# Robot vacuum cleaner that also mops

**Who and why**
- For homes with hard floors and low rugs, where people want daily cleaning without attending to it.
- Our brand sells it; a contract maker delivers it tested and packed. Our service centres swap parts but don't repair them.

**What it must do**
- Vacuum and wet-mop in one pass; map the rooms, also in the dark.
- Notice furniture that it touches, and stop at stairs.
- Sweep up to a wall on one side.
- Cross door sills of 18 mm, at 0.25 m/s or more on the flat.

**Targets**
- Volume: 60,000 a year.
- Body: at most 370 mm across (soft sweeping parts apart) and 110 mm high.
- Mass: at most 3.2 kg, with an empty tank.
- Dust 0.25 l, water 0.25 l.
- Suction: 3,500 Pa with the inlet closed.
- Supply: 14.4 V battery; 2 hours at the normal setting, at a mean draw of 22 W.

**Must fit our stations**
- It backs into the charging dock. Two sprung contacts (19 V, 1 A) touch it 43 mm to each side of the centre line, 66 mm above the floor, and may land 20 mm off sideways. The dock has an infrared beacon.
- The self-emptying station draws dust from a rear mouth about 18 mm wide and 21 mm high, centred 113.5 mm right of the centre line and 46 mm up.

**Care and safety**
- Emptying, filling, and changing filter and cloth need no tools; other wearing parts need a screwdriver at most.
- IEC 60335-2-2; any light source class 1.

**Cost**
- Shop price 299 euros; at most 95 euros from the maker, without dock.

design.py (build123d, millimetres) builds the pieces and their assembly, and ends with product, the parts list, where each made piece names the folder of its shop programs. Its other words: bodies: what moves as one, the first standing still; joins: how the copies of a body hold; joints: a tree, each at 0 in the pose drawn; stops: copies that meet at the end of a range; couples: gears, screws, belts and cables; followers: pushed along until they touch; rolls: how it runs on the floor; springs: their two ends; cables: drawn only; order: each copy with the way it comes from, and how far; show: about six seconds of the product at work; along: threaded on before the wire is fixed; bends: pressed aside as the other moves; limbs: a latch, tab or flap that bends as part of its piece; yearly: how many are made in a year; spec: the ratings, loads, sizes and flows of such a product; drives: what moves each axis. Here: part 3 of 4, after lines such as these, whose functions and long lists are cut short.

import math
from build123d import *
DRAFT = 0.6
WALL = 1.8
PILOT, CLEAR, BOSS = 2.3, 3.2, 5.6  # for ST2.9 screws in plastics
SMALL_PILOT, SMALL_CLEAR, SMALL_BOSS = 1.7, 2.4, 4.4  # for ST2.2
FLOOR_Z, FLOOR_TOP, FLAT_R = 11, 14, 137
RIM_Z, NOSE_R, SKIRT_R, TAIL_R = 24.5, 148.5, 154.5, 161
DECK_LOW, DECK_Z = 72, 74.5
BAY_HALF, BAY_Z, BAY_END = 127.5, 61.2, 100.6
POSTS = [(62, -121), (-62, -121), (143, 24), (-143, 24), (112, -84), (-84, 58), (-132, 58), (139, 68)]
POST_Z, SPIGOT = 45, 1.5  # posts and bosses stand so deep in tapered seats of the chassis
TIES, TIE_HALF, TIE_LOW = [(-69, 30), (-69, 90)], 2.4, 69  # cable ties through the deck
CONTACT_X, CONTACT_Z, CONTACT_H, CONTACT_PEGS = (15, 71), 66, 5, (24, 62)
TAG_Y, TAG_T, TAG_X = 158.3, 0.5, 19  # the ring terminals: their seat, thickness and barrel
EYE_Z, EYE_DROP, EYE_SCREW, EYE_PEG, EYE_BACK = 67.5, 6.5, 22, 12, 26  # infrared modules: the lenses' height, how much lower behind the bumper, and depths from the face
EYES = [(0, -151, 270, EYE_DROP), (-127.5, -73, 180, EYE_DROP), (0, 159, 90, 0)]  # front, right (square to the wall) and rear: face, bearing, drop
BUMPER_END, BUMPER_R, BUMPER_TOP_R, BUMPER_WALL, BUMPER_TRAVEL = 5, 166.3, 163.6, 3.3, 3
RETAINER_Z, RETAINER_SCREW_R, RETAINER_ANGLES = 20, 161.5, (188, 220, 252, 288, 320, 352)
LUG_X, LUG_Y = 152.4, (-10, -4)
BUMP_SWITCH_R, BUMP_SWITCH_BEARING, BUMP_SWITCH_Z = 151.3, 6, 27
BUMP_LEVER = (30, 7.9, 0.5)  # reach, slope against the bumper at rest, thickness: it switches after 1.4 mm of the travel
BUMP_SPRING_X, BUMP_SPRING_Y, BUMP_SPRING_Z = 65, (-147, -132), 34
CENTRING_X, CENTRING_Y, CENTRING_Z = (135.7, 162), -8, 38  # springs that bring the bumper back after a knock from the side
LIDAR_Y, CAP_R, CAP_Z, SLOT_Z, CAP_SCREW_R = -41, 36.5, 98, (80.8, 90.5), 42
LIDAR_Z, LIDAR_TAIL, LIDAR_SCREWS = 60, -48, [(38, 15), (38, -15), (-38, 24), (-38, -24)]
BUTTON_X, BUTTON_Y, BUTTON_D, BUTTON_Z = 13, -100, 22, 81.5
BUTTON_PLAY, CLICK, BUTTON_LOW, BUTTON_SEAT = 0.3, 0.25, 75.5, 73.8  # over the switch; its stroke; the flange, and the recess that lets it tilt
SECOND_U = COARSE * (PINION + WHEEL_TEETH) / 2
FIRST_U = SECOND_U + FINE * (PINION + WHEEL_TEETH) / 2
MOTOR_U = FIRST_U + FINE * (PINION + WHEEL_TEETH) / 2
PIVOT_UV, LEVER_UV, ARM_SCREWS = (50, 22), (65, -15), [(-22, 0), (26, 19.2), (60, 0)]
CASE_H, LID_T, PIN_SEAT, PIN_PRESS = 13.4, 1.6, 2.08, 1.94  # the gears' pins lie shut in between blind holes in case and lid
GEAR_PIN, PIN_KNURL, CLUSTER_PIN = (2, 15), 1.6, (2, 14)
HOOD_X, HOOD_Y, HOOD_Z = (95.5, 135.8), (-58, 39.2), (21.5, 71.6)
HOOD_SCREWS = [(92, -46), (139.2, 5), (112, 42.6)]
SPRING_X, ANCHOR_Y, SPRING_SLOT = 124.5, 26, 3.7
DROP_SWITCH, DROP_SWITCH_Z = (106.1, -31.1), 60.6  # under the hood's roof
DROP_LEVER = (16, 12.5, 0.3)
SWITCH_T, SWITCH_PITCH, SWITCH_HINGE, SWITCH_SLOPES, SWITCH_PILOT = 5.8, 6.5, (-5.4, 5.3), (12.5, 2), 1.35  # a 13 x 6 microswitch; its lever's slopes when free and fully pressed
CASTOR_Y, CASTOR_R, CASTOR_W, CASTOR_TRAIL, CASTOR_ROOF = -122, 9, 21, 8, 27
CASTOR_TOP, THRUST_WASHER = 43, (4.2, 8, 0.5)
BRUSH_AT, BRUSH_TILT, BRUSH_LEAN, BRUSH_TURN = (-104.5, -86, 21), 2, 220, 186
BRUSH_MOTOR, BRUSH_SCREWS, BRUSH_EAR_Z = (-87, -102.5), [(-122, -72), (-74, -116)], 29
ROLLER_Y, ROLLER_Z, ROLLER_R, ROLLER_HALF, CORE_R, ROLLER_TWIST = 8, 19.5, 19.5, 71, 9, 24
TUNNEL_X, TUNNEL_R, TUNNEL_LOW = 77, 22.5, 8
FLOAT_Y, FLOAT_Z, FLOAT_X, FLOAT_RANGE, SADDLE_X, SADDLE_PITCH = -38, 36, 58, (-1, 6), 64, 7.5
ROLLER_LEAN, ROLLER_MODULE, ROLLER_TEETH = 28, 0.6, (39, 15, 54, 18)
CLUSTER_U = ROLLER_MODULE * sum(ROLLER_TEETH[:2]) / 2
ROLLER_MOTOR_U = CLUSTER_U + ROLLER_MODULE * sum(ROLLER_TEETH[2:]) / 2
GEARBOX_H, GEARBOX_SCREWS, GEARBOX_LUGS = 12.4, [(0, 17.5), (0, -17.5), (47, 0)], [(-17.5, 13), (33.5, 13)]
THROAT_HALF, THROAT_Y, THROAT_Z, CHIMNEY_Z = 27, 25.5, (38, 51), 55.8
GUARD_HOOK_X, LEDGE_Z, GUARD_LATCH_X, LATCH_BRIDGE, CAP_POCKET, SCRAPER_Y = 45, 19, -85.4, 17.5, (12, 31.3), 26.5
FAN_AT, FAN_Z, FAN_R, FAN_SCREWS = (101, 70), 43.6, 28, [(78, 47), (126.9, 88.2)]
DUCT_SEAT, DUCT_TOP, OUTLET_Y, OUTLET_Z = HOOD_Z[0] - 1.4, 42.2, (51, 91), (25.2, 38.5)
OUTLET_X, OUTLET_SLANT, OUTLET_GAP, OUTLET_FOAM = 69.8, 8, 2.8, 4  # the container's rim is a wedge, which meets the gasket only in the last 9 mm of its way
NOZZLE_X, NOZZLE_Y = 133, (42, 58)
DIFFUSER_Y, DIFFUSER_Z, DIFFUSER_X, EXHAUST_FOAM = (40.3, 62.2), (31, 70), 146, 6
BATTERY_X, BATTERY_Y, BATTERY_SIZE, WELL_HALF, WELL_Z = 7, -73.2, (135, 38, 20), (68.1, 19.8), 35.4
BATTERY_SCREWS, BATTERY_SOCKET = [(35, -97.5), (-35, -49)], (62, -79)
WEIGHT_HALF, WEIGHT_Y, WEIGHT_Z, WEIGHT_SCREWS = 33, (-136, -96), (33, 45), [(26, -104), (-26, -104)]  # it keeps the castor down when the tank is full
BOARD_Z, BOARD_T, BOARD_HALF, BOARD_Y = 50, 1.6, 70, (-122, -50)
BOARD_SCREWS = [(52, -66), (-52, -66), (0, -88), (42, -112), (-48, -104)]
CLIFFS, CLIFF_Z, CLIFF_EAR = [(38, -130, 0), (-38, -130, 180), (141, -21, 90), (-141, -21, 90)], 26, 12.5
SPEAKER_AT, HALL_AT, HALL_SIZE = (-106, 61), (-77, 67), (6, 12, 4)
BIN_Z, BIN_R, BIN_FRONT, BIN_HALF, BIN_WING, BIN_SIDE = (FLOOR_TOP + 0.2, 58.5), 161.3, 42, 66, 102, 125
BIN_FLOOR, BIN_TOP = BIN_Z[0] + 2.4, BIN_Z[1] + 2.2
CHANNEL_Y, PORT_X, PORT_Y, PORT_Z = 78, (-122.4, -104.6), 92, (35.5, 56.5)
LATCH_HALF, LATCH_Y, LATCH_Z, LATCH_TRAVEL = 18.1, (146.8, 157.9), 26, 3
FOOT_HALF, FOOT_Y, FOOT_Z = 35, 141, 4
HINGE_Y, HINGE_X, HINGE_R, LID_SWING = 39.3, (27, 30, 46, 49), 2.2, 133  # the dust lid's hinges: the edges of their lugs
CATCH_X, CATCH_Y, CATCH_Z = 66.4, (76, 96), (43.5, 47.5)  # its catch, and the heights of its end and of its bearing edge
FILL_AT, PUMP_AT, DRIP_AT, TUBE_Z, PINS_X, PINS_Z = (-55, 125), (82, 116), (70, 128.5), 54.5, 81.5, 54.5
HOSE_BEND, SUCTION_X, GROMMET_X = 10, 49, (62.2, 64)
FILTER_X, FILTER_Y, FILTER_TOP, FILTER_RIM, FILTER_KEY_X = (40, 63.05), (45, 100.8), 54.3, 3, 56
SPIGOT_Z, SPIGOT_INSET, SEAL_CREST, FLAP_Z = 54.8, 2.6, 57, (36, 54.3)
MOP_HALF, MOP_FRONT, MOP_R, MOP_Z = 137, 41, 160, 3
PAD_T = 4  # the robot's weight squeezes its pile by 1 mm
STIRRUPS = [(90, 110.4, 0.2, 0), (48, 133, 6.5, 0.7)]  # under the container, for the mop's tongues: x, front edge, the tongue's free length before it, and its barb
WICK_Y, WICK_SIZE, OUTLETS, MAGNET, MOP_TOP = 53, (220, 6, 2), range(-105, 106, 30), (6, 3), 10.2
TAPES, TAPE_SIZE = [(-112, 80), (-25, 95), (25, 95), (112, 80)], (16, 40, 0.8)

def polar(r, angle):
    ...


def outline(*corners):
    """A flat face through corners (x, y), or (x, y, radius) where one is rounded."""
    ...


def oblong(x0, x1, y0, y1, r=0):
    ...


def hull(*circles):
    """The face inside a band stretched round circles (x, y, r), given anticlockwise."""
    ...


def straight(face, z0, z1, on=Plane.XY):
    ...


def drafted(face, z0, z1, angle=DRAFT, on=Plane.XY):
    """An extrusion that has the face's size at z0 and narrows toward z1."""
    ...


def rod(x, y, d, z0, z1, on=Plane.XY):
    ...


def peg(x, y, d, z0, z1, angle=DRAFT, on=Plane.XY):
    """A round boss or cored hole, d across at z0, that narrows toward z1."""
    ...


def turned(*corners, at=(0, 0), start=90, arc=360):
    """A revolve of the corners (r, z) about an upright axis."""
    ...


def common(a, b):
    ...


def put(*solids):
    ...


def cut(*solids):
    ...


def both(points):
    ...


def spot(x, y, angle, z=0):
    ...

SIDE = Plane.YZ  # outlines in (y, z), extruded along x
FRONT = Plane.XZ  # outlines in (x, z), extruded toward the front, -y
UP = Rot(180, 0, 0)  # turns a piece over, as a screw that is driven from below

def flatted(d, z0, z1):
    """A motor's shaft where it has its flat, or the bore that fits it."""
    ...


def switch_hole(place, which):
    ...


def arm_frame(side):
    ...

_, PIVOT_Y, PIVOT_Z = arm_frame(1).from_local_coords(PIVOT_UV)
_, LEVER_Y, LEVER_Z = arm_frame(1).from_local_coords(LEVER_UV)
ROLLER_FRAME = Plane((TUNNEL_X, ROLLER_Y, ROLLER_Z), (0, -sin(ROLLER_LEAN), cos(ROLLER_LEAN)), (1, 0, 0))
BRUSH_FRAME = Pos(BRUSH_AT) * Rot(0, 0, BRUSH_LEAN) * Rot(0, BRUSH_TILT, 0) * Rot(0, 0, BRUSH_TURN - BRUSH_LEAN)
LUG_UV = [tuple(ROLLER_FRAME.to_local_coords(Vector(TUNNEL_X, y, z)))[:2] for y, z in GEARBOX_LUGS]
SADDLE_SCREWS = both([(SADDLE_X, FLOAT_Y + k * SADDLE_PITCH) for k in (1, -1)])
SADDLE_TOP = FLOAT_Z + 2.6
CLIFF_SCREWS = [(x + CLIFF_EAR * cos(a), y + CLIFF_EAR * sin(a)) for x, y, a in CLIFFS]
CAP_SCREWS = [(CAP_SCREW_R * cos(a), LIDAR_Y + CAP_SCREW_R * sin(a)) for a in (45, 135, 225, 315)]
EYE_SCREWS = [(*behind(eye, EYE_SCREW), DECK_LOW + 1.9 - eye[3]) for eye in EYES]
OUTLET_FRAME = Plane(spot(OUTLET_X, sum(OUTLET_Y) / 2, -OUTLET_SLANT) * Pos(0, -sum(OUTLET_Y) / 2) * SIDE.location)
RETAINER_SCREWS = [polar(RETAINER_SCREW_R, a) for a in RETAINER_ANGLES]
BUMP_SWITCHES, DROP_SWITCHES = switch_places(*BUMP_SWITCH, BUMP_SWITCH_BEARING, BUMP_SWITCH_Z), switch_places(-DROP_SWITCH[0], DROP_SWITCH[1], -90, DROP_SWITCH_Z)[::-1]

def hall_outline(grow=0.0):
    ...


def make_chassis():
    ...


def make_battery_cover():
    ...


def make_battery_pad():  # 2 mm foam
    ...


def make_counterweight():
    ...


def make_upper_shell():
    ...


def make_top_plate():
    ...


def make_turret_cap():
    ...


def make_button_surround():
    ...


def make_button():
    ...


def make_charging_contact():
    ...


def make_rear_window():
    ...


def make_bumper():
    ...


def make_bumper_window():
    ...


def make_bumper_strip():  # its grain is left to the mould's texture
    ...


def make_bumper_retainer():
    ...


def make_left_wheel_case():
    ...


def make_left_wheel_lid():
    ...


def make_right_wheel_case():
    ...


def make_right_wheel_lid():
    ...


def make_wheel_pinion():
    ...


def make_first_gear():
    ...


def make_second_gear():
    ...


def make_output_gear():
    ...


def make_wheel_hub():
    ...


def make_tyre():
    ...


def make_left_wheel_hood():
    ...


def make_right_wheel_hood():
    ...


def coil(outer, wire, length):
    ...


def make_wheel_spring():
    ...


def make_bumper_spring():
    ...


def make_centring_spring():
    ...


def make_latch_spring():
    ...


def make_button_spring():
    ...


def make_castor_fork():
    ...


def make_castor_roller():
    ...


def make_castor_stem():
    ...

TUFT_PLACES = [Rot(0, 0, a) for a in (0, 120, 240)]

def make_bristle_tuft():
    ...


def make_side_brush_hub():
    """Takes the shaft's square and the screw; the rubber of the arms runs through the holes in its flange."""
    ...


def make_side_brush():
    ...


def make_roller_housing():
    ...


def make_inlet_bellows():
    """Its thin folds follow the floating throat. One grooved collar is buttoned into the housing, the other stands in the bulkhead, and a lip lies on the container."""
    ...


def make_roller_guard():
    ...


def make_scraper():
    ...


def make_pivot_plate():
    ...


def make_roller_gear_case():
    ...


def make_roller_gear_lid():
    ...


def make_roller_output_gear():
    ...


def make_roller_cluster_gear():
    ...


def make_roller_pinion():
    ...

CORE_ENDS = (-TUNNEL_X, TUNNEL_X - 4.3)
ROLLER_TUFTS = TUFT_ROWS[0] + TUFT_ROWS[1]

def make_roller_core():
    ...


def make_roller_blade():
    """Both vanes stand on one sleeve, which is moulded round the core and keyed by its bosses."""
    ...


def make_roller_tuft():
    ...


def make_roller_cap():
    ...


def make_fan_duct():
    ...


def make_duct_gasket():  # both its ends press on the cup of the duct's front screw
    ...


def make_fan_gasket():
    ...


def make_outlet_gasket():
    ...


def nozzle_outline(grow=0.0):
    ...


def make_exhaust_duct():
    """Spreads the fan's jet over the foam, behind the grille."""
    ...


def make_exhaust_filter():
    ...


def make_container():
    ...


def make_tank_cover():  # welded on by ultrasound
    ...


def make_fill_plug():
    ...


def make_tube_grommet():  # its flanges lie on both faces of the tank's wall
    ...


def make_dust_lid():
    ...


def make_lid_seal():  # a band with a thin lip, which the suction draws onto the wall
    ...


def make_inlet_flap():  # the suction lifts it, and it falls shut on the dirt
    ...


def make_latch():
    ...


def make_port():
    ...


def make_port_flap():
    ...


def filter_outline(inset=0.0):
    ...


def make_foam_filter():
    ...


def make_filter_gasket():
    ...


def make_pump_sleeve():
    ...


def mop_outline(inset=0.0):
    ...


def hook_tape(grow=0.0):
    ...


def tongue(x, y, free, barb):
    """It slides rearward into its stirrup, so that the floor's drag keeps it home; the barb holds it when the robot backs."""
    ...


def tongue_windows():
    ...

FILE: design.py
def make_mop_plate():
    recess = hook_tape(0.3)
    z0, z1, (drip_x, drip_y), (length, width, _), top = MOP_Z, MOP_Z + 2.4, DRIP_AT, WICK_SIZE, BIN_Z[0] - 0.1
    troughs = lambda g: [oblong(-length / 2 - g, length / 2 + g, WICK_Y - width / 2 - g, WICK_Y + width / 2 + g), oblong(drip_x - 3 - g, drip_x + 3 + g, WICK_Y, drip_y + 3.5 + g)]
    rim, rise = turned((MOP_R - 2.6, z1), (MOP_R - 1.1, z1), (MOP_R - 1.25, top), (MOP_R - 2.45, top), start=30, arc=120), outline((84, z1), (170, z1), (170, top), (104, top))
    with BuildPart() as plate:
        put(drafted(mop_outline(1), z0, z1 + 1.2, 1))
        cut(straight(mop_outline(2.5), z1, 10), *tongue_windows())
        put(*[common(common(rim, straight(rise, -170, 170, SIDE)), drafted(oblong(*sorted((s * (FOOT_HALF + 3), s * 170)), 0, 170), z1, top)) for s in (1, -1)],  # the rear rim props it against the container
            *[drafted(face, z1, MOP_TOP) for face in troughs(1.4)],  # they lead the water forward, to the wick over the outlets
            *[tongue(*stirrup) for stirrup in both(STIRRUPS)], peg(*HALL_AT, 9, z1, MOP_TOP),
            *[peg(x, MOP_FRONT + 5.2, 4.4, z1, FLOOR_Z - 0.2, 12) for x in (-110, -40, 40, 110)],  # props against the chassis
            *[drafted(oblong(s * (MOP_HALF - 2) - 0.8, s * (MOP_HALF - 2) + 0.8, 47, 62), z1, z1 + 4, 1) for s in (1, -1)])  # grips
        cut(*[drafted(face, MOP_TOP, z1) for face in troughs(0)], *[rod(x, WICK_Y, 2, 0, 6) for x in OUTLETS],
            peg(*HALL_AT, 5, z0, z1), rod(*HALL_AT, MAGNET[0] + 0.1, MOP_TOP - MAGNET[1], 12), *[Pos(*p, z0) * recess for p in TAPES])
    return plate.part


def make_mop_wick():  # it holds the water back in the trough, so that all outlets get their share
    with BuildPart() as wick:
        with BuildSketch():
            Rectangle(WICK_SIZE[0] + 0.3, WICK_SIZE[1] + 0.3)
        extrude(amount=WICK_SIZE[2])
    return wick.part


def make_mop_pad():
    with BuildPart() as pad:
        put(straight(mop_outline(), 0, PAD_T))
    return pad.part


# ---------------------------------------------------------------- main board
BOARD_CORNERS = [(-BOARD_HALF, BOARD_Y[1]), (-BOARD_HALF, -98), (-46, BOARD_Y[0]), (46, BOARD_Y[0]), (BOARD_HALF, -98), (BOARD_HALF, BOARD_Y[1]), (-28, BOARD_Y[1]), (-34, -57), (-62, -57), (-66, BOARD_Y[1])]


def make_main_board():
    with BuildPart() as board:
        put(straight(outline(*BOARD_CORNERS), 0, BOARD_T))
        cut(*[rod(x, y, CLEAR, 0, BOARD_T) for x, y in BOARD_SCREWS])
    return board.part


# ---------------------------------------------------------------- bought parts
def screw(d, length, head, height, point):
    with BuildPart() as part:
        put(turned((0, -length), (d / 2 - point * 0.45, -length), (d / 2, point - length), (d / 2, 0), (head / 2, 0), (head / 2, height * 0.55), (head / 3, height), (0, height)))
        with Locations((0, 0, height)):
            Box(head * 0.5, head * 0.12, height, mode=Mode.SUBTRACT)
            Box(head * 0.12, head * 0.5, height, mode=Mode.SUBTRACT)
    return part.part


def dowel(d, length):
    with BuildPart() as pin:
        put(rod(0, 0, d, 0, length))
        chamfer(pin.edges().filter_by(GeomType.CIRCLE), 0.2)
    return pin.part


def knurled_pin(d, length, knurl):
    """A pin with a straight knurl at its far end."""
    ridges = outline(*[polar(d / 2 + (0.02 if k % 2 else -0.15), 15 * k) for k in range(24)])
    with BuildPart() as pin:
        put(turned((0, 0), (0.4 * d, 0), (d / 2, 0.1 * d), (d / 2, length - knurl), (0, length - knurl)), straight(ridges, length - knurl, length))
    return pin.part


def cable_tie():
    loop = lambda grow: oblong(-TIE_HALF - grow, TIE_HALF + grow, TIE_LOW - grow, DECK_Z + grow, grow)
    with BuildPart() as tie:
        put(straight(loop(1), -1.25, 1.25, FRONT), straight(oblong(TIE_HALF + 0.5, TIE_HALF + 4.1, TIE_LOW - 2.5, TIE_LOW + 2.5, 0.5), -2.35, 2.35, FRONT))
        cut(straight(loop(0), -3, 3, FRONT))
    return tie.part


def ring(inner, outer, length):
    return coil(outer, (outer - inner) / 2, length)


def motor_can(d, length, boss, boss_h, shaft, pitch, thread, encoder=False):
    with BuildPart() as motor:
        put(turned((0, boss_h), (boss / 2, boss_h), (boss / 2, 0), (d / 2, 0, 0.9), (d / 2, 5 - length), (d / 2 - 0.5, 5 - length), (d / 2 - 0.5, -length), (0, -length)))
        if encoder:  # Hall board with its plug, and the guard over the magnet disc
            put(rod(0, 0, 8, -length, -length - 1), rod(0, 0, d - 1, -length - 1, -length - 2.2), rod(0, 0, 14, -length - 2, -length - 6.5),
                straight(oblong(7.5, 10.5, -4.5, 4.5), -length - 2, -length - 6.5))
        else:
            put(rod(0, 0, boss, -length, -length - 2.5), *[straight(oblong(x - 0.2, x + 0.2, -1.4, 1.4), -length, -length - 5) for x in (9, -9)])
        cut(rod(0, 0, shaft + 0.04, -12, 5), *[rod(0, y, thread, -3.5, 0) for y in (pitch, -pitch)])
    return motor.part


def motor_shaft(d, length, flat_from):
    with BuildPart() as shaft:
        put(rod(0, 0, d, -11.9, flat_from), flatted(d, flat_from, length))
        chamfer(shaft.edges().group_by(Axis.Z)[-1], 0.2)
    return shaft.part


def make_brush_gearmotor():
    hub, z0 = BRUSH_AT[:2], BRUSH_AT[2] + 2
    with BuildPart() as unit:
        put(straight(hull((*hub, 15), (*BRUSH_MOTOR, 13)), z0, z0 + 12), rod(*BRUSH_MOTOR, 24.4, z0 + 12, z0 + 38), rod(*BRUSH_MOTOR, 6.4, z0 + 38, z0 + 40), rod(*hub, 12.8, z0 - 2, z0),
            *[straight(hull((*ear, 3.3), (*near, 5)), BRUSH_EAR_Z, BRUSH_EAR_Z + 2) for ear, near in zip(BRUSH_SCREWS, (hub, BRUSH_MOTOR))])
        cut(BRUSH_FRAME * rod(0, 0, 7.1, -3, 10.1), *[rod(x, y, CLEAR, 20, 32) for x, y in BRUSH_SCREWS])
    return unit.part


def make_brush_shaft():
    with BuildPart() as shaft:
        put(rod(0, 0, 7, -0.9, 10), straight(oblong(-2.5, 2.5, -2.5, 2.5, 0.4), -5, 0))
        cut(rod(0, 0, PILOT, -5, 4.5))
    return shaft.part


def make_fan_housing():
    x, y = FAN_AT
    with BuildPart() as housing:
        put(turned((0, FAN_Z), (FAN_R, FAN_Z, 4), (FAN_R, FAN_Z + 18, 4), (0, FAN_Z + 18), at=FAN_AT), straight(nozzle_outline(), x, NOZZLE_X, SIDE),
            *[straight(hull((*ear, 3.3), ((x + ear[0]) / 2, (y + ear[1]) / 2, 6)), FAN_Z, FAN_Z + 2) for ear in FAN_SCREWS],
            rod(x, y, 30, FAN_Z + 17, FAN_Z + 20), straight(oblong(x - 17, x + 6, y - 9, y + 9, 2), FAN_Z + 20, FAN_Z + 21.2), rod(x, y, 10, FAN_Z + 20, FAN_Z + 23),
            straight(oblong(x - 17, x - 12, y - 5, y + 5), FAN_Z + 21, FAN_Z + 25))
        cut(turned((0, FAN_Z - 1), (14, FAN_Z - 1), (14, FAN_Z + 1.5), (FAN_R - 1.5, FAN_Z + 1.5, 2.5), (FAN_R - 1.5, FAN_Z + 16.5, 2.5), (0, FAN_Z + 16.5), at=FAN_AT),
            straight(nozzle_outline(-1.5), x, NOZZLE_X + 1, SIDE), rod(x, y, 3.04, FAN_Z, FAN_Z + 22), *[rod(*ear, CLEAR, FAN_Z, FAN_Z + 3) for ear in FAN_SCREWS])
    return housing.part


def make_fan_impeller():
    with BuildPart() as impeller:
        put(turned((0, 7), (8, 7, 2), (10, 10), (21, 10), (21, 11), (10, 11), (10, 16), (1.5, 16), (1.5, 21.9), (0, 21.9)), turned((13.5, 2), (21, 2), (21, 3), (13.5, 3)))
        with PolarLocations(0, 9):
            put(straight(outline((12, 0), (19, 8), (18.4, 8.7), (11.4, 0.7)), 2.5, 10.5))
    return impeller.part


def make_lidar_base():
    with BuildPart() as base:
        put(straight(hull((0, 0, 33), (LIDAR_TAIL, 0, 14)), LIDAR_Z, LIDAR_Z + 6), rod(LIDAR_TAIL, 0, 24.4, LIDAR_Z - 12.3, LIDAR_Z), rod(0, 0, 24.9, LIDAR_Z + 6, LIDAR_Z + 14),
            *[straight(hull((x, y, 3.3), (x / 2, y / 2, 6)), LIDAR_Z + 4, LIDAR_Z + 6) for x, y in LIDAR_SCREWS])
        cut(rod(LIDAR_TAIL, 0, 2.04, LIDAR_Z - 2, 70), *[rod(x, y, CLEAR, 60, 70) for x, y in LIDAR_SCREWS])
    return base.part


BELT_Z, BELT_D, HEAD_PULLEY, MOTOR_PULLEY = LIDAR_Z + 8.5, 1.5, 29, 4  # pitch radii


def make_lidar_head():
    with BuildPart() as head:
        put(turned((12.5, LIDAR_Z + 6.1), (30, LIDAR_Z + 6.1), (30, 93.5, 1.5), (0, 93.5), (0, LIDAR_Z + 14.1), (12.5, LIDAR_Z + 14.1)))
        cut(Solid.make_torus(HEAD_PULLEY, BELT_D / 2, Plane.XY.offset(BELT_Z)), turned((HEAD_PULLEY, BELT_Z - 0.75), (32, BELT_Z - 0.75), (32, BELT_Z + 0.75), (HEAD_PULLEY, BELT_Z + 0.75)),
            rod(-12, 86, 6.5, -22, -33, FRONT), rod(11, 86, 8, -22, -33, FRONT))  # laser and lens
    return head.part


def make_lidar_pulley():
    with BuildPart() as pulley:
        put(rod(0, 0, 2, LIDAR_Z - 1.9, BELT_Z), rod(0, 0, 2 * MOTOR_PULLEY + 2, BELT_Z - 2, BELT_Z + 2))
        cut(Solid.make_torus(MOTOR_PULLEY, BELT_D / 2, Plane.XY.offset(BELT_Z)), turned((MOTOR_PULLEY, BELT_Z - 0.75), (8, BELT_Z - 0.75), (8, BELT_Z + 0.75), (MOTOR_PULLEY, BELT_Z + 0.75)))
    return pulley.part


def make_lidar_belt():
    path = Pos(0, 0, BELT_Z) * hull((0, 0, HEAD_PULLEY), (LIDAR_TAIL, 0, MOTOR_PULLEY)).outer_wire()
    with BuildPart() as belt:
        with BuildSketch(Plane(path @ 0, z_dir=path % 0)):
            Circle(BELT_D / 2 - 0.01)
        sweep(path=path)
    return belt.part


def make_battery():  # four 18650 cells in a sleeve
    length, width, height = BATTERY_SIZE
    with BuildPart() as pack:
        put(straight(oblong(-width / 2, width / 2, 0, height, 8), -length / 2, length / 2, SIDE),
            Pos(BATTERY_SOCKET[0] - BATTERY_X, BATTERY_SOCKET[1] - BATTERY_Y) * straight(oblong(-18, 0, -6.3, 6.3), height - 2, height + 9))  # JST VH side-entry socket, with its plug
    return pack.part


def make_switch():  # 13 x 6 microswitch
    with BuildPart() as case:
        put(straight(oblong(-6.4, 6.4, -1.5, 5), 0, SWITCH_T), *[straight(oblong(x - 0.25, x + 0.25, -5, -1.5), 2.3, 3.5) for x in (-5.08, 0, 5.08)])
        cut(*[rod(s * SWITCH_PITCH / 2, 0, 2, 0, 6) for s in (1, -1)], rod(*SWITCH_HINGE, 1.3, 1.2, 4.6))
    return case.part


def switch_lever(reach, slope, thick):
    with BuildPart() as lever:
        put(rod(*SWITCH_HINGE, 1.2, 1.3, 4.5), spot(*SWITCH_HINGE, slope) * straight(oblong(0, reach, -thick / 2, thick / 2), 1.3, 4.5))
    return lever.part


def make_tact_switch():
    with BuildPart() as body:
        put(straight(oblong(-3, 3, -3, 3), 0, 3.5), *[straight(oblong(-4.5, 4.5, y - 0.35, y + 0.35), 0, 0.3) for y in (2.25, -2.25)])
        cut(rod(0, 0, 3.6, 2.9, 4), rod(0, 0, 4.6, 1.75, 3))
    return body.part


def make_tact_plunger():
    with BuildPart() as plunger:
        put(rod(0, 0, 3.5, 2.5, 7), rod(0, 0, 4.5, 2, 3))
    return plunger.part


def make_cliff_sensor():
    with BuildPart() as sensor:
        put(straight(oblong(-8, 8, -3, 3, 0.5), -9, 2), straight(hull((-6, 0, 3), (CLIFF_EAR, 0, 3)), 0, 2), straight(oblong(-4, 4, -2, 2), 2, 6))
        cut(rod(CLIFF_EAR, 0, SMALL_CLEAR, -1, 3), *[rod(x, 0, 4, -10, -7) for x in (3.5, -3.5)])
    return sensor.part


def make_infrared_module():
    with BuildPart() as module:
        put(straight(oblong(-EYE_BACK, -1, -8, 8, 1), EYE_Z - 3.5, DECK_LOW), *[rod(y, EYE_Z, 4, -1, 0, SIDE) for y in (3.5, -3.5)])
        cut(rod(-EYE_SCREW, 0, SMALL_PILOT, EYE_Z - 1.5, 80), rod(-EYE_PEG, 0, 2.5, DECK_LOW - 3, 80))
    return module.part


def make_hall_sensor():  # it tells that the mop is on
    with BuildPart() as sensor:
        put(straight(hall_outline(), 0, HALL_SIZE[2]))
    return sensor.part


def make_ring_terminal():  # crimped on its lead, and riveted under the contact's stud
    with BuildPart() as terminal:
        put(straight(hull((CONTACT_PEGS[0], CONTACT_Z, 2.75), (TAG_X, CONTACT_Z, 1.4)), -TAG_Y, TAG_T - TAG_Y, FRONT), rod(TAG_X, CONTACT_Z, 2.4, TAG_T - TAG_Y, 6.5 - TAG_Y, FRONT))
        cut(rod(CONTACT_PEGS[0], CONTACT_Z, 2.5, -150, -160, FRONT))
    return terminal.part


def make_speaker():
    with BuildPart() as speaker:
        put(turned((8, 0), (10, 0), (10, 1.2), (8, 2.4), (5, 2.4), (5, 4), (0, 4), (0, 1.6)))
    return speaker.part


def make_hepa_filter():
    (x0, x1), (y0, y1), pleats = FILTER_X, FILTER_Y, 40
    fold = [(x0 + 4.5 + 14.5 * (k % 2), y0 + 2.5 + (y1 - y0 - 5) * k / pleats) for k in range(pleats + 1)]
    with BuildPart() as cassette:
        put(drafted(oblong(x0, x1, y0, y1), FILTER_TOP, BIN_FLOOR))  # a wedge, which the guides press on its gasket
        put(straight(oblong(x0 - 12, x0 + 1, (y0 + y1) / 2 - 12, (y0 + y1) / 2 + 12, 0.8), FILTER_TOP - 1.8, FILTER_TOP))  # a finger hooks under this tab
        cut(straight(filter_outline(FILTER_RIM), x0 - 1, x1 + 1, SIDE), straight(oblong(FILTER_KEY_X - 1.6, FILTER_KEY_X + 1.6, y0 - 1, y0 + 2.3), 10, 60))  # slot for the container's key
        put(straight(outline(*fold, *[(x + 2.8, y) for x, y in fold[::-1]]), BIN_FLOOR + 2, FILTER_TOP - 2))
    return cassette.part


PUMP_Z = (BIN_FLOOR + 1.5, TUBE_Z - HOSE_BEND - 4)


def make_pump():  # with barbed spigots
    top = PUMP_Z[1]
    with BuildPart() as pump:
        put(rod(0, 0, 16, *PUMP_Z), *[turned((0, top), (1.2, top), (1.2, top + 2), (1.4, top + 2), (1.05, top + 4), (0, top + 4), at=(x, 0)) for x in (4, -4)])
        cut(*[rod(x, 0, 1.4, 35, 50) for x in (4, -4)], rod(0, 36, 1.3, -4, 4, SIDE))
    return pump.part


def hose(start, end):
    """A silicone tube that rises from one point, crosses at TUBE_Z and falls to the other."""
    with BuildPart() as tube:
        with BuildLine() as path:
            FilletPolyline(start, (*start[:2], TUBE_Z), (*end[:2], TUBE_Z), end, radius=HOSE_BEND)
        with BuildSketch(Plane(start)):
            Circle(2)
            Circle(1, mode=Mode.SUBTRACT)
        sweep(path=path.line)
    return tube.part


def pump_connector(pins):  # the spring pins stand 1 mm longer when free
    with BuildPart() as connector:
        put(straight(oblong(-5.1, 5.1, 0, 2), -4, 3.9), straight(oblong(-6.5, 6.5, 2, 3.2), -4, 3.9), *[rod(x, 0, 1.6, 0, pins, FRONT) for x in (2.5, -2.5)])
    return connector.part


# ---------------------------------------------------------------- assembly
ARMS = [arm_frame(1).location, arm_frame(-1).location]
GEARBOX = ROLLER_FRAME.location
ROLLER = Plane((0, ROLLER_Y, ROLLER_Z), ROLLER_FRAME.x_dir, (1, 0, 0)).location * Rot(0, 0, 45)

if __name__ == "__main__":
    screw29, screw22, screw17 = screw(2.9, 9.5, 5.5, 2.4, 2.3), screw(2.2, 6.5, 4.2, 1.8, 1.8), screw(1.7, 9.5, 3.2, 1.4, 1.4)
    screw_m2, screw_m25 = screw(2, 4, 4, 1.6, 0.3), screw(2.5, 5, 5, 2.1, 0.3)
    gear_pin, pivot_pin, bush, magnet, tape, tie = knurled_pin(*GEAR_PIN, PIN_KNURL), knurled_pin(3, 42, 3.3), ring(8, 12, 8), dowel(*MAGNET), hook_tape(), cable_tie()
    wheel_motor, wheel_shaft = motor_can(24.4, 30.8, 6.4, 1.5, 2, 8.5, 2, True), motor_shaft(2, 8, 2.2)
    pinion, first_gear, second_gear, output_gear = make_wheel_pinion(), make_first_gear(), make_second_gear(), make_output_gear()
    hub, tyre, wheel_spring, bumper_spring, button_spring = make_wheel_hub(), make_tyre(), make_wheel_spring(), make_bumper_spring(), make_button_spring()
    switch, long_lever, short_lever, cliff_sensor, infrared = make_switch(), switch_lever(*BUMP_LEVER), switch_lever(*DROP_LEVER), make_cliff_sensor(), make_infrared_module()
    button, tact_switch, tact_plunger, contact = make_button(), make_tact_switch(), make_tact_plunger(), make_charging_contact()
    tuft, roller_tuft, pivot_plate, centring_spring, terminal = make_bristle_tuft(), make_roller_tuft(), make_pivot_plate(), make_centring_spring(), make_ring_terminal()
    long_screw, lid_pin, contact_places = screw(2.9, 19, 5.5, 2.4, 2.3), knurled_pin(2, HINGE_X[3] - HINGE_X[0], 3), (Location(), Pos(0, 0, 2 * CONTACT_Z) * Rot(0, 180, 0))
    filter_face = Pos(FILTER_X[1], 0, FILTER_TOP) * Rot(0, DRAFT, 0) * Pos(0, 0, -FILTER_TOP) * SIDE.location
    buttons = both([(BUTTON_X, BUTTON_Y)])
    lidar = Pos(0, LIDAR_Y, 0)
    assembly = Compound(children=[
        Location() * make_chassis(),  # Chassis-1
        Location() * make_battery_cover(),  # Battery cover-1
        Pos(BATTERY_X, BATTERY_Y, FLOOR_TOP) * make_battery(),  # Battery-1
        Pos(BATTERY_X, BATTERY_Y, WELL_Z - 2) * make_battery_pad(),  # Battery pad-1
        *[Pos(x, y, 15.2) * UP * screw29 for x, y in BATTERY_SCREWS],  # Battery screw
        Location() * make_counterweight(),  # Counterweight-1
        *[Pos(x, y, WEIGHT_Z[1]) * long_screw for x, y in WEIGHT_SCREWS],  # Counterweight screw
        Location() * make_upper_shell(),  # Upper shell-1
        *[Pos(x, y, POST_Z - SPIGOT - 2) * UP * screw29 for x, y in POSTS],  # Shell screw
        Location() * make_top_plate(),  # Top plate-1
        lidar * make_turret_cap(),  # Turret cap-1
        *[Pos(x, y, DECK_Z + 1.6) * screw22 for x, y in CAP_SCREWS],  # Cap screw
        Location() * make_button_surround(),  # Button surround-1
        *[Pos(x, y) * button for x, y in buttons],  # Button
        *[Pos(x, y, BUTTON_SEAT) * button_spring for x, y in buttons],  # Button spring
        *[place * contact for place in contact_places],  # Charging contact
        *[place * terminal for place in contact_places],  # Ring terminal
        Location() * make_rear_window(),  # Rear window-1
        *[spot(x, y, bearing, -drop) * infrared for x, y, bearing, drop in EYES],  # Infrared sensor
        *[Pos(at) * screw22 for at in EYE_SCREWS],  # Infrared screw
        *[Pos(x, y) * tie for x, y in TIES],  # Cable tie
        lidar * make_lidar_base(),  # Lidar base-1
        lidar * make_lidar_head(),  # Lidar head-1
        lidar * Pos(LIDAR_TAIL, 0) * make_lidar_pulley(),  # Lidar motor pulley-1
        lidar * make_lidar_belt(),  # Lidar belt-1
        *[lidar * Pos(x, y, LIDAR_Z + 4) * UP * screw29 for x, y in LIDAR_SCREWS],  # Lidar screw
        Location() * make_bumper(),  # Bumper-1
        Location() * make_bumper_window(),  # Bumper window-1
        Location() * make_bumper_strip(),  # Bumper strip-1
        Location() * make_bumper_retainer(),  # Bumper retainer-1
        *[Pos(x, y, RETAINER_Z + 3) * UP * screw22 for x, y in RETAINER_SCREWS],  # Retainer screw
        *[Pos(x, BUMP_SPRING_Y[1], BUMP_SPRING_Z) * Rot(90, 0, 0) * bumper_spring for x in (BUMP_SPRING_X, -BUMP_SPRING_X)],  # Bumper spring
        *[Pos(s * CENTRING_X[0], CENTRING_Y, CENTRING_Z) * Rot(0, 90 * s, 0) * centring_spring for s in (1, -1)],  # Centring spring
        *[place * switch for place in BUMP_SWITCHES],  # Bumper switch
        *[place * long_lever for place in BUMP_SWITCHES],  # Bumper switch lever
        *[Pos(*switch_hole(place, -1), BUMP_SWITCH_Z + SWITCH_T) * screw17 for place in BUMP_SWITCHES],  # Bumper switch screw
        *[place * switch for place in DROP_SWITCHES],  # Drop switch
        *[place * short_lever for place in DROP_SWITCHES],  # Drop switch lever
        *[Pos(*switch_hole(place, -1), DROP_SWITCH_Z) * UP * screw17 for place in DROP_SWITCHES],  # Drop switch screw
        *[spot(*c, CLIFF_Z) * cliff_sensor for c in CLIFFS],  # Cliff sensor
        *[Pos(x, y, CLIFF_Z + 2) * screw22 for x, y in CLIFF_SCREWS],  # Cliff screw
        Pos(*SPEAKER_AT, FLOOR_TOP) * make_speaker(),  # Speaker-1
        Pos(*HALL_AT, FLOOR_TOP) * make_hall_sensor(),  # Mop sensor-1
        Pos(0, 0, BOARD_Z) * make_main_board(),  # Main board-1
        *[Pos(x, y, BOARD_Z + BOARD_T) * screw29 for x, y in BOARD_SCREWS],  # Board screw
        *[Pos(x, y, BOARD_Z + BOARD_T) * tact_switch for x, y in buttons],  # Button switch
        *[Pos(x, y, BOARD_Z + BOARD_T) * tact_plunger for x, y in buttons],  # Button switch plunger
        Location() * make_left_wheel_hood(),  # Left wheel hood-1
        Location() * make_right_wheel_hood(),  # Right wheel hood-1
        *[Pos(x, y, HOOD_Z[0] - SPIGOT - 2) * UP * screw29 for x, y in both(HOOD_SCREWS)],  # Hood screw
        *[Pos(s * (HOOD_X[1] - 0.1), PIVOT_Y, PIVOT_Z) * Rot(0, -90 * s, 0) * pivot_pin for s in (1, -1)],  # Pivot pin
        *[Pos(x, ANCHOR_Y, LEVER_Z) * Rot(90, 0, 0) * wheel_spring for x in (SPRING_X, -SPRING_X)],  # Wheel spring
        ARMS[0] * make_left_wheel_case(),  # Left wheel case-1
        ARMS[1] * make_right_wheel_case(),  # Right wheel case-1
        ARMS[0] * make_left_wheel_lid(),  # Left wheel lid-1
        ARMS[1] * make_right_wheel_lid(),  # Right wheel lid-1
        *[arm * Pos(u, s * v, CASE_H + LID_T) * screw22 for arm, s in zip(ARMS, (1, -1)) for u, v in ARM_SCREWS],  # Wheel lid screw
        *[arm * Pos(MOTOR_U, 0) * wheel_motor for arm in ARMS],  # Wheel motor
        *[arm * Pos(MOTOR_U, 0) * wheel_shaft for arm in ARMS],  # Wheel motor shaft
        *[arm * Pos(MOTOR_U, v, WALL) * screw_m2 for arm in ARMS for v in (8.5, -8.5)],  # Wheel motor screw, thread lock
        *[arm * Pos(MOTOR_U, 0) * pinion for arm in ARMS],  # Wheel pinion
        *[arm * Pos(FIRST_U, 0) * first_gear for arm in ARMS],  # First gear
        *[arm * Pos(SECOND_U, 0) * second_gear for arm in ARMS],  # Second gear
        *[arm * output_gear for arm in ARMS],  # Output gear
        *[arm * Pos(u, 0, 0.5 + GEAR_PIN[1]) * UP * gear_pin for arm in ARMS for u in (FIRST_U, SECOND_U)],  # Gear pin
        *[arm * Pos(0, 0, -4) * bush for arm in ARMS],  # Wheel bush
        *[arm * hub for arm in ARMS],  # Wheel hub
        *[arm * tyre for arm in ARMS],  # Tyre
        *[arm * Pos(0, 0, -14) * UP * screw29 for arm in ARMS],  # Hub screw
        Pos(0, CASTOR_Y) * make_castor_fork(),  # Castor fork-1
        Pos(0, CASTOR_Y) * make_castor_stem(),  # Castor stem-1
        Pos(0, CASTOR_Y + CASTOR_TRAIL, CASTOR_R) * Rot(0, 90, 0) * make_castor_roller(),  # Castor roller-1
        Pos(-13, CASTOR_Y + CASTOR_TRAIL, CASTOR_R) * Rot(0, 90, 0) * knurled_pin(2, 26, 2),  # Castor axle-1
        Pos(0, CASTOR_Y, CASTOR_ROOF - THRUST_WASHER[2]) * ring(*THRUST_WASHER),  # Thrust washer-1
        Location() * make_brush_gearmotor(),  # Side brush gearmotor-1
        *[Pos(x, y, BRUSH_EAR_Z + 2) * screw29 for x, y in BRUSH_SCREWS],  # Gearmotor screw
        BRUSH_FRAME * make_brush_shaft(),  # Side brush shaft-1
        BRUSH_FRAME * make_side_brush_hub(),  # Side brush hub-1
        BRUSH_FRAME * make_side_brush(),  # Side brush-1
        *[BRUSH_FRAME * place * tuft for place in TUFT_PLACES],  # Bristle tuft
        BRUSH_FRAME * Pos(0, 0, -6.6) * UP * screw29,  # Side brush screw-1
        Location() * make_roller_housing(),  # Roller housing-1
        Location() * make_inlet_bellows(),  # Inlet bellows-1
        Location() * make_roller_guard(),  # Roller guard-1
        Pos(0, SCRAPER_Y, TUNNEL_LOW - WALL) * make_scraper(),  # Scraper-1
        *[spot(x, FLOAT_Y, 90, SADDLE_TOP) * pivot_plate for x in (SADDLE_X, -SADDLE_X)],  # Pivot plate
        *[Pos(x, y, SADDLE_TOP + 1) * screw29 for x, y in SADDLE_SCREWS],  # Pivot screw
        GEARBOX * make_roller_gear_case(),  # Roller gear case-1
        *[GEARBOX * Pos(u, v, 2) * screw22 for u, v in LUG_UV],  # Gear case screw
        GEARBOX * make_roller_gear_lid(),  # Roller gear lid-1
        *[GEARBOX * Pos(u, v, GEARBOX_H + LID_T) * screw22 for u, v in GEARBOX_SCREWS],  # Gear lid screw
        GEARBOX * Pos(ROLLER_MOTOR_U, 0) * motor_can(27.7, 37.8, 10, 2, 2.3, 8, 2.5),  # Roller motor-1
        GEARBOX * Pos(ROLLER_MOTOR_U, 0) * motor_shaft(2.3, 12, 6.8),  # Roller motor shaft-1
        *[GEARBOX * Pos(ROLLER_MOTOR_U, v, 2) * screw_m25 for v in (8, -8)],  # Roller motor screw, thread lock
        GEARBOX * Pos(ROLLER_MOTOR_U, 0) * make_roller_pinion(),  # Roller pinion-1
        GEARBOX * Pos(CLUSTER_U, 0) * make_roller_cluster_gear(),  # Roller cluster gear-1
        GEARBOX * Pos(CLUSTER_U, 0, 0.8) * dowel(*CLUSTER_PIN),  # Cluster pin-1
        GEARBOX * make_roller_output_gear(),  # Roller output gear-1
        GEARBOX * Pos(0, 0, -4) * ring(12.96, 19, 5),  # Drive bearing outer-1
        GEARBOX * Pos(0, 0, -4) * ring(10, 12.9, 5),  # Drive bearing inner-1
        ROLLER * make_roller_core(),  # Roller core-1
        ROLLER * make_roller_blade(),  # Roller blade-1
        *[ROLLER * place * roller_tuft for place in ROLLER_TUFTS],  # Roller tuft
        ROLLER * Pos(0, 0, CORE_ENDS[0]) * ring(9.36, 14, 5),  # End bearing outer-1
        ROLLER * Pos(0, 0, CORE_ENDS[0]) * ring(7, 9.3, 5),  # End bearing inner-1
        Plane((0, ROLLER_Y, ROLLER_Z), (0, 0, 1), (1, 0, 0)).location * make_roller_cap(),  # Roller cap-1
        Pos(0, 0, DUCT_SEAT) * make_duct_gasket(),  # Duct gasket-1
        Location() * make_fan_duct(),  # Fan duct-1
        *[Pos(x, y, HOOD_Z[0] - SPIGOT - 2) * UP * screw29 for x, y in FAN_SCREWS],  # Duct screw
        Pos(*FAN_AT, DUCT_TOP) * make_fan_gasket(),  # Fan gasket-1

        OUTLET_FRAME.offset(OUTLET_GAP + 0.2 - OUTLET_FOAM).location * make_outlet_gasket(),  # Outlet gasket-1
        Location() * make_fan_housing(),  # Fan housing-1
        Pos(*FAN_AT, FAN_Z) * make_fan_impeller(),  # Fan impeller-1
        *[Pos(x, y, FAN_Z + 2) * screw29 for x, y in FAN_SCREWS],  # Fan screw
        SIDE.location * make_exhaust_duct(),  # Exhaust duct-1
        SIDE.offset(DIFFUSER_X - EXHAUST_FOAM).location * make_exhaust_filter(),  # Exhaust filter-1
        spot(PINS_X, BAY_END - 0.6, 180, PINS_Z) * pump_connector(1.9),  # Pump pins-1
        Location() * make_container(),  # Container-1
        Location() * make_tank_cover(),  # Tank cover-1
        Pos(*FILL_AT) * make_fill_plug(),  # Fill plug-1
        Location() * make_dust_lid(),  # Dust lid-1
        Location() * make_lid_seal(),  # Lid seal-1
        *[Pos(s * HINGE_X[0], HINGE_Y, BIN_Z[1]) * Rot(0, 90 * s, 0) * lid_pin for s in (1, -1)],  # Lid pin
        Pos(0, BIN_FRONT + WALL, BIN_Z[1]) * Rot(DRAFT, 0, 0) * Pos(0, 0.8, -BIN_Z[1]) * FRONT.location * make_inlet_flap(),  # Inlet flap-1
        Location() * make_latch(),  # Latch-1
        Pos(0, 150, BIN_FLOOR) * make_latch_spring(),  # Latch spring-1
        Location() * make_port(),  # Port-1
        FRONT.offset(-PORT_Y - 2.5).location * make_port_flap(),  # Port flap-1
        Location() * make_hepa_filter(),  # HEPA filter-1
        SIDE.offset(FILTER_X[0] + 0.5).location * make_foam_filter(),  # Foam filter-1
        filter_face * make_filter_gasket(),  # Filter gasket-1
        Pos(*PUMP_AT, BIN_FLOOR) * make_pump_sleeve(),  # Pump sleeve-1
        Pos(*PUMP_AT) * make_pump(),  # Water pump-1
        Location() * hose((PUMP_AT[0] - 4, PUMP_AT[1], PUMP_Z[1] + 0.2), (SUCTION_X, PUMP_AT[1], BIN_FLOOR + 1.5)),  # Suction tube-1
        SIDE.location * make_tube_grommet(),  # Tube grommet-1
        Location() * hose((PUMP_AT[0] + 4, PUMP_AT[1], PUMP_Z[1] + 0.2), (*DRIP_AT, BIN_FLOOR + 1.3)),  # Drip tube-1
        Pos(PINS_X, BIN_WING, PINS_Z) * pump_connector(0.1),  # Pump pads-1
        Location() * make_mop_plate(),  # Mop plate-1
        Pos(*HALL_AT, MOP_TOP - MAGNET[1]) * magnet,  # Mop magnet-1
        Pos(0, WICK_Y, MOP_Z + 2.4) * make_mop_wick(),  # Mop wick-1
        *[Pos(x, y, MOP_Z) * tape for x, y in TAPES],  # Hook tape
        Location() * make_mop_pad(),  # Mop pad-1
    ])

# ---------------------------------------------------------------- product
GREY, BLACK, SMOKE = "#8e8e92 plastic", "#1c1c1e plastic", "#36363c plastic"
X, Y, Z = [1, 0, 0], [0, 1, 0], [0, 0, 1]
MINUS_X, MINUS_Y, DOWN = [-1, 0, 0], [0, -1, 0], [0, 0, -1]
ACETAL = "acetal (POM)"
MADE = {
    ("ABS", GREY): ["Upper shell", "Top plate", "Turret cap", "Button surround", "Button", "Bumper", "Bumper retainer", "Latch"],
    ("ABS", BLACK): ["Chassis", "Battery cover", "Wheel hub", "Roller housing", "Roller guard", "Roller gear lid", "Fan duct", "Exhaust duct", "Mop plate", "Side brush hub"],
    ("PA6-GF30", BLACK): ["Left wheel hood", "Right wheel hood", "Left wheel case", "Right wheel case", "Roller gear case"],
    ("ABS", "#c4c4ca plastic"): ["Port"],
    ("ABS", "#e0621c plastic"): ["Roller core"],
    ("acrylic", "#08080a plastic"): ["Bumper window", "Rear window"],
    ("PC", SMOKE): ["Container", "Tank cover", "Dust lid"],
    (ACETAL, "white plastic"): ["Wheel pinion", "Second gear", "Roller pinion", "Roller output gear", "Roller cap"],
    ("PA6", "#e6dfc8 plastic"): ["First gear", "Output gear", "Roller cluster gear"],
    (ACETAL, BLACK): ["Castor fork", "Castor roller", "Left wheel lid", "Right wheel lid"],
    ("TPE", "black rubber"): ["Tyre", "Side brush", "Roller blade"],
    ("rubber EPDM", "#8e8e92 rubber"): ["Bumper strip"],
    ("rubber EPDM", "black rubber"): ["Scraper", "Pump sleeve", "Port flap", "Inlet flap", "Lid seal", "Tube grommet"],
    ("silicone", "#55555a rubber"): ["Fill plug", "Inlet bellows"],
    ("foam", "black foam"): ["Battery pad", "Duct gasket", "Fan gasket", "Outlet gasket", "Exhaust filter", "Foam filter", "Filter gasket"],
    ("fabric", "#2f8fc4 fabric"): ["Mop pad"],
    ("felt", "white felt"): ["Mop wick"],
    ("mild steel S235", "zinc steel"): ["Counterweight"],
    ("zinc", "nickel"): ["Charging contact"],
    ("galvanised steel DX51D", "zinc steel"): ["Pivot plate"],
    ("stainless steel 304", "stainless steel"): ["Castor stem"],
    ("spring steel", "steel"): ["Wheel spring", "Bumper spring", "Centring spring", "Button spring"],
    ("stainless steel 304", "steel"): ["Latch spring"],
    ("FR4", "green"): ["Main board"],
}


def unit(name, material, finish, grams, **more):
    return {"bought": name, "material": material, "finish": finish, "grams": grams, **more}


def tapped(d, pitch, spacing):
    return [{"male": False, "d": d, "pitch": pitch, "from": [0, y, 0], "to": [0, y, -3.5]} for y in (spacing, -spacing)]


WHEEL_MOTOR = "brushed DC motor 370, 12 V, 6500 rpm, 4.5 mN m, with a flat on the shaft, Hall encoder and suppression capacitors"
ROLLER_MOTOR = "brushed DC motor 385, 12 V, 9500 rpm, 8 mN m, with a flat on the shaft and suppression capacitors"
BRUSH_GEARMOTOR = "side brush gear motor 12 V, 50:1 gearbox, 180 rpm, 0.04 N m, with suppression capacitors"
FAN = "brushless suction fan motor 14.4 V 50 W, 35000 rpm, 4000 Pa, with driver and Hall speed output"
LIDAR = "360 degree lidar scanner 5 V 1.2 W, class 1, with motor, belt and optical encoder"
SWITCH = "subminiature microswitch with a leaf lever 16 long, 13 x 6, 30 V 0.1 A"
LONG_SWITCH = "subminiature microswitch with a lever 30 long, 13 x 6, 30 V 0.1 A"
DRIVE_BEARING = "sealed ball bearing 6800-2RS, 10 x 19 x 5"
TACT = "surface-mount tact switch, 6 square, 7 high, 2.6 N"
BOUGHT = {
    **{name: {"bought": "TAPPING 2.9x9.5"} for name in ("Battery screw", "Shell screw", "Lidar screw", "Board screw", "Hood screw", "Hub screw", "Gearmotor screw",
                                                        "Side brush screw", "Pivot screw", "Duct screw", "Fan screw")},
    **{name: {"bought": "TAPPING 2.2x6.5"} for name in ("Cap screw", "Infrared screw", "Retainer screw", "Cliff screw", "Wheel lid screw", "Gear case screw", "Gear lid screw")},
    "Wheel motor screw, thread lock": {"bought": "ISO7045 M2x4"}, "Roller motor screw, thread lock": {"bought": "ISO7045 M2.5x5"},
    "Bumper switch screw": {"bought": "TAPPING 1.7x9.5"}, "Drop switch screw": {"bought": "TAPPING 1.7x9.5"}, "Counterweight screw": {"bought": "TAPPING 2.9x19"},
    "Gear pin": unit("knurled pin 2 x 15, hardened and ground", "bearing steel 100Cr6", "steel", 0.3), "Cluster pin": {"bought": "ISO2338 2x14"},
    "Pivot pin": unit("knurled pin 3 x 42", "stainless steel 304", "stainless steel", 2.3), "Castor axle": unit("knurled pin 2 x 26", "stainless steel 304", "stainless steel", 0.6),
    "Lid pin": unit("knurled pin 2 x 22", "stainless steel 304", "stainless steel", 0.5), "Thrust washer": unit("PTFE thrust washer 4.2 x 8 x 0.5", "PTFE", "white plastic", 0.04),
    "Mop magnet": {"bought": "MAGNET 6x3"}, "Mop sensor": unit("Hall switch module 3.3 V", "ABS", BLACK, 0.5),
    "Ring terminal": unit("crimp ring terminal M2.3, bent 90 degrees, tinned", "brass C260", "nickel", 0.2),
    "Hook tape": unit("self-adhesive hook tape, 16 wide", "PA6", "white", 0.3), "Cable tie": unit("cable tie 2.5 x 100, nylon, 80 N", "PA6", "white plastic", 0.3, flexible=True),
    "Drive bearing outer": unit(DRIVE_BEARING, "bearing steel 100Cr6", "steel", 3.5), "Drive bearing inner": unit(DRIVE_BEARING, "bearing steel 100Cr6", "steel", 2),
    "End bearing outer": unit("stainless ball bearing 687-2RS, 7 x 14 x 5", "stainless steel 420", "steel", 2), "End bearing inner": unit("stainless ball bearing 687-2RS, 7 x 14 x 5", "stainless steel 420", "steel", 1),
    "Wheel bush": unit("sintered bronze bush 8 x 12 x 8", "sintered bronze", "bronze", 3.3),
    "Wheel motor": unit(WHEEL_MOTOR, "steel", "zinc steel", 54, threads=tapped(2, 0.4, 8.5)), "Wheel motor shaft": unit(WHEEL_MOTOR, "steel", "steel", 0.5),
    "Roller motor": unit(ROLLER_MOTOR, "steel", "zinc steel", 75, threads=tapped(2.5, 0.45, 8)), "Roller motor shaft": unit(ROLLER_MOTOR, "steel", "steel", 0.7),
    "Side brush gearmotor": unit(BRUSH_GEARMOTOR, "ABS", "#38383c plastic", 58), "Side brush shaft": unit(BRUSH_GEARMOTOR, ACETAL, "white plastic", 2),
    "Fan housing": unit(FAN, "PBT-GF30", "white plastic", 105), "Fan impeller": unit(FAN, "PBT-GF30", BLACK, 30),
    "Lidar base": unit(LIDAR, "ABS", BLACK, 88), "Lidar head": unit(LIDAR, "ABS", "#77777b plastic", 50),
    "Lidar motor pulley": unit(LIDAR, ACETAL, "white plastic", 1), "Lidar belt": unit("round drive belt 1.5 mm, elastic, endless, 203 long", "rubber", "black rubber", 0.5),
    "Battery": unit("lithium-ion battery pack 14.4 V 3.2 Ah, 4 x 18650, with protection board and thermistor", "steel", "#1d6fd0 plastic", 210),
    "Bumper switch": unit(LONG_SWITCH, "PBT", BLACK, 0.5), "Bumper switch lever": unit(LONG_SWITCH, "stainless spring steel 301", "stainless steel", 0.4),
    "Drop switch": unit(SWITCH, "PBT", BLACK, 0.5), "Drop switch lever": unit(SWITCH, "stainless spring steel 301", "stainless steel", 0.1),
    "Button switch": unit(TACT, "PA6", BLACK, 0.25), "Button switch plunger": unit(TACT, ACETAL, "grey plastic", 0.06),
    "Cliff sensor": unit("infrared cliff sensor module 3.3 V", "ABS", BLACK, 3),
    "Infrared sensor": unit("infrared proximity and beacon receiver module 3.3 V", "ABS", BLACK, 4),
    "Speaker": unit("voice speaker, 20 across, 8 ohm, 0.5 W", "steel", "zinc steel", 2.5),
    "Bristle tuft": unit("tuft of nylon bristles, 0.2 mm filament", "PA6", BLACK, 0.4),
    "Roller tuft": unit("tuft of nylon bristles on a wire staple, 0.2 mm filament", "PA6", BLACK, 0.1),
    "HEPA filter": unit("pleated HEPA filter cassette 56 x 38 x 22", "ABS", "white", 13),
    "Water pump": unit("micro peristaltic water pump 5 V 0.5 W", "ABS", "white plastic", 16),
    "Suction tube": unit("silicone hose 2 x 4", "silicone", "clear", 0.8, tube=4), "Drip tube": unit("silicone hose 2 x 4", "silicone", "clear", 0.8, tube=4),
    "Pump pins": unit("spring-pin connector, 2 poles, 1 A", "PBT", BLACK, 0.6), "Pump pads": unit("contact-pad connector, 2 poles, 1 A", "PBT", BLACK, 0.5),
}


def copies(name, last, first=1):
    return [f"{name}-{k}" for k in range(first, last + 1)]


def one(*names, k=1):
    return [f"{name}-{k}" for name in names]


def step(names, way=None, travel=25, **more):
    return {"put": [names] if isinstance(names, str) else names, **({"from": way, "travel": travel} if way else {}), **more}


def hinge(name, on, at, axis, **more):
    return {"name": name, "type": "hinge", "on": on, "moves": name, "at": list(at), "axis": list(axis), **more}


def slide(name, on, at, axis, travel, **more):
    return {"name": name, "type": "slide", "on": on, "moves": name, "at": list(at), "axis": axis, "range": [0, travel], **more}


BRUSH_AXIS = list((BRUSH_FRAME * Pos(0, 0, 1)).position - Vector(BRUSH_AT))
BRUSH_DOWN = [-v for v in BRUSH_AXIS]
HOOK_TAPES = copies("Hook tape", len(TAPES))
TUFT_COPIES = copies("Roller tuft", len(ROLLER_TUFTS))
TUFT_WAY = list((ROLLER * Pos(0, 1, 0)).position - ROLLER.position)
CATCH_SWING, FLAP_SWING, BIN_TRAVEL = 4.5, 70, 180
bodies = {
    "chassis": ["Chassis-1"],
    "bumper": one("Bumper", "Bumper window", "Bumper strip", "Bumper retainer") + copies("Retainer screw", 6),
    "castor fork": one("Castor fork", "Castor stem", "Castor axle"),
    "castor roller": ["Castor roller-1"],
    "side brush": one("Side brush shaft", "Side brush hub", "Side brush", "Side brush screw") + copies("Bristle tuft", 3),
    "roller float": one("Roller housing", "Roller guard", "Scraper", "Roller gear case", "Roller gear lid", "Roller motor", "Cluster pin", "Drive bearing outer",
                        "End bearing inner", "Roller cap") + copies("Gear case screw", 2) + copies("Gear lid screw", 3) + copies("Roller motor screw, thread lock", 2),
    "roller": one("Roller core", "Roller output gear", "Drive bearing inner", "End bearing outer", "Roller blade") + TUFT_COPIES,
    "roller cluster": ["Roller cluster gear-1"],
    "roller rotor": one("Roller motor shaft", "Roller pinion"),
    "fan": ["Fan impeller-1"],
    "lidar": ["Lidar head-1"],
    "lidar rotor": ["Lidar motor pulley-1"],
    "container": one("Container", "Tank cover", "Fill plug", "Inlet flap", "Latch spring", "Port", "Port flap", "HEPA filter", "Foam filter", "Filter gasket", "Pump sleeve",
                     "Water pump", "Suction tube", "Tube grommet", "Drip tube", "Pump pads", "Mop plate", "Mop magnet", "Mop wick", "Mop pad") + copies("Lid pin", 2) + HOOK_TAPES,
    "dust lid": one("Dust lid", "Lid seal"),
    "latch": ["Latch-1"],
}
joints = [
    slide("bumper", "chassis", (0, LUG_Y[0], RIM_Z), Y, BUMPER_TRAVEL),  # it also gives 3 mm sideways, and then rides back on the flank at that side and trips its switch
    hinge("castor fork", "chassis", (0, CASTOR_Y, 32), Z),
    hinge("castor roller", "castor fork", (0, CASTOR_Y + CASTOR_TRAIL, CASTOR_R), X),
    hinge("side brush", "chassis", BRUSH_AT, BRUSH_AXIS),
    hinge("roller float", "chassis", (0, FLOAT_Y, FLOAT_Z), X, range=list(FLOAT_RANGE), lifted=True),  # it rises on a carpet; only the degree below 0 needs the robot lifted
    hinge("roller", "roller float", ROLLER_FRAME.origin, X),
    hinge("roller cluster", "roller float", ROLLER_FRAME.from_local_coords((CLUSTER_U, 0, 6)), X),
    hinge("roller rotor", "roller float", ROLLER_FRAME.from_local_coords((ROLLER_MOTOR_U, 0)), X),
    hinge("fan", "chassis", (*FAN_AT, FAN_Z + 19), Z),
    hinge("lidar", "chassis", (0, LIDAR_Y, LIDAR_Z + 10), Z),
    hinge("lidar rotor", "chassis", (LIDAR_TAIL, LIDAR_Y, LIDAR_Z + 3), Z),
    slide("container", "chassis", (0, BIN_WING, BIN_Z[0]), Y, BIN_TRAVEL, comes_out=True, after={"latch": LATCH_TRAVEL}),
    slide("latch", "container", (0, 152, 42), DOWN, LATCH_TRAVEL),
    hinge("dust lid", "container", (0, HINGE_Y, BIN_Z[1]), X, range=[0, LID_SWING], holds_by=["Dust lid-1", "Container-1"], after={"latch": LATCH_TRAVEL, "container": BIN_TRAVEL, "lid catch": CATCH_SWING}),
]
limbs = [
    {"name": "lid catch", "of": "Dust lid-1", "box": [[CATCH_X - 0.2, CATCH_Y[0] - 1, CATCH_Z[0] - 1], [CATCH_X + 5, CATCH_Y[1] + 1, BIN_Z[1] - 0.3]],
     "at": [CATCH_X + 0.6, sum(CATCH_Y) / 2, BIN_Z[1] - 0.3], "axis": MINUS_Y, "range": [0, CATCH_SWING]},
    {"name": "inlet flap", "of": "Inlet flap-1", "box": [[-THROAT_HALF - 3, FLAP_Z[0] - 1, -1], [THROAT_HALF + 3, THROAT_Z[1], 2]], "at": [0, BIN_FRONT + WALL + 0.5, THROAT_Z[1]],
     "axis": X, "range": [0, FLAP_SWING]},
]
joins = [
    ["Mop sensor-1", "Chassis-1", "glue"], ["Battery pad-1", "Chassis-1", "glue"], ["Speaker-1", "Chassis-1", "glue"], ["Pump pins-1", "Chassis-1", "glue"],
    ["Top plate-1", "Upper shell-1", "snap"], ["Rear window-1", "Upper shell-1", "glue"], ["Bumper window-1", "Bumper-1", "glue"], ["Bumper strip-1", "Bumper-1", "glue"],
    ["Castor stem-1", "Castor fork-1", "press"], ["Castor axle-1", "Castor fork-1", "press"],
    *[[tuft, "Side brush-1", "overmould"] for tuft in copies("Bristle tuft", 3)], ["Side brush-1", "Side brush hub-1", "overmould"],
    ["Inlet bellows-1", "Chassis-1", "press"], ["Inlet bellows-1", "Roller housing-1", "snap"],
    *[[tie_copy, "Upper shell-1", "tie"] for tie_copy in copies("Cable tie", len(TIES))],
    ["Roller guard-1", "Roller housing-1", "snap"], ["Scraper-1", "Roller guard-1", "snap"],
    ["Drive bearing outer-1", "Roller gear case-1", "press"], ["Roller output gear-1", "Drive bearing inner-1", "press"],
    ["Roller pinion-1", "Roller motor shaft-1", "press"], ["End bearing outer-1", "Roller core-1", "press"], ["Roller cap-1", "End bearing inner-1", "press"],
    ["Roller blade-1", "Roller core-1", "overmould"], *[[tuft, "Roller core-1", "press"] for tuft in TUFT_COPIES],
    ["Duct gasket-1", "Chassis-1", "glue"], ["Fan gasket-1", "Fan duct-1", "glue"], ["Outlet gasket-1", "Fan duct-1", "glue"], ["Exhaust duct-1", "Fan housing-1", "glue"], ["Exhaust filter-1", "Exhaust duct-1", "press"],
    ["Tank cover-1", "Container-1", "weld"], ["Fill plug-1", "Tank cover-1", "press"], ["Lid seal-1", "Dust lid-1", "glue"], ["Inlet flap-1", "Container-1", "glue"], ["Port-1", "Container-1", "glue"],
    ["Filter gasket-1", "HEPA filter-1", "glue"], ["Foam filter-1", "HEPA filter-1", "press"], ["Tube grommet-1", "Suction tube-1", "press"],
    ["Port flap-1", "Port-1", "glue"], ["Pump sleeve-1", "Container-1", "press"], ["Water pump-1", "Pump sleeve-1", "press"], ["Suction tube-1", "Water pump-1", "press"],
    ["Drip tube-1", "Water pump-1", "press"], ["Drip tube-1", "Container-1", "press"], ["Tube grommet-1", "Container-1", "press"], ["Pump pads-1", "Container-1", "glue"],
    ["Mop plate-1", "Container-1", "snap"], ["Mop magnet-1", "Mop plate-1", "glue"], ["Mop wick-1", "Mop plate-1", "press"],
    *[[tape_copy, "Mop plate-1", "glue"] for tape_copy in HOOK_TAPES],
    *[["Mop pad-1", tape_copy, "glue"] for tape_copy in HOOK_TAPES],  # the pad's loops cling to the hooks, and it peels off for washing
]
couples = [
    {"follows": "roller cluster", "drive": "roller", "ratio": -ROLLER_TEETH[0] / ROLLER_TEETH[1], "between": ["Roller cluster gear-1", "Roller output gear-1"]},
    {"follows": "roller rotor", "drive": "roller cluster", "ratio": -ROLLER_TEETH[2] / ROLLER_TEETH[3], "between": ["Roller pinion-1", "Roller cluster gear-1"]},
    {"follows": "lidar rotor", "drive": "lidar", "between": ["Lidar motor pulley-1", "Lidar head-1"], "belt": "Lidar belt-1"},
]
drives = [
    {"joint": "side brush", "by": one("Side brush gearmotor", "Side brush shaft"), "rated": 0.04, "peak": 0.15, "speed": 1080},
    {"joint": "roller", "by": one("Roller motor", "Roller motor shaft"), "rated": 0.055, "peak": 0.3, "speed": 6300},
    {"joint": "fan", "by": one("Fan housing", "Fan impeller"), "rated": 0.0103, "peak": 0.03, "speed": 210000},
    {"joint": "lidar", "by": one("Lidar base", "Lidar motor pulley"), "rated": 0.003, "peak": 0.015, "speed": 2160},
]
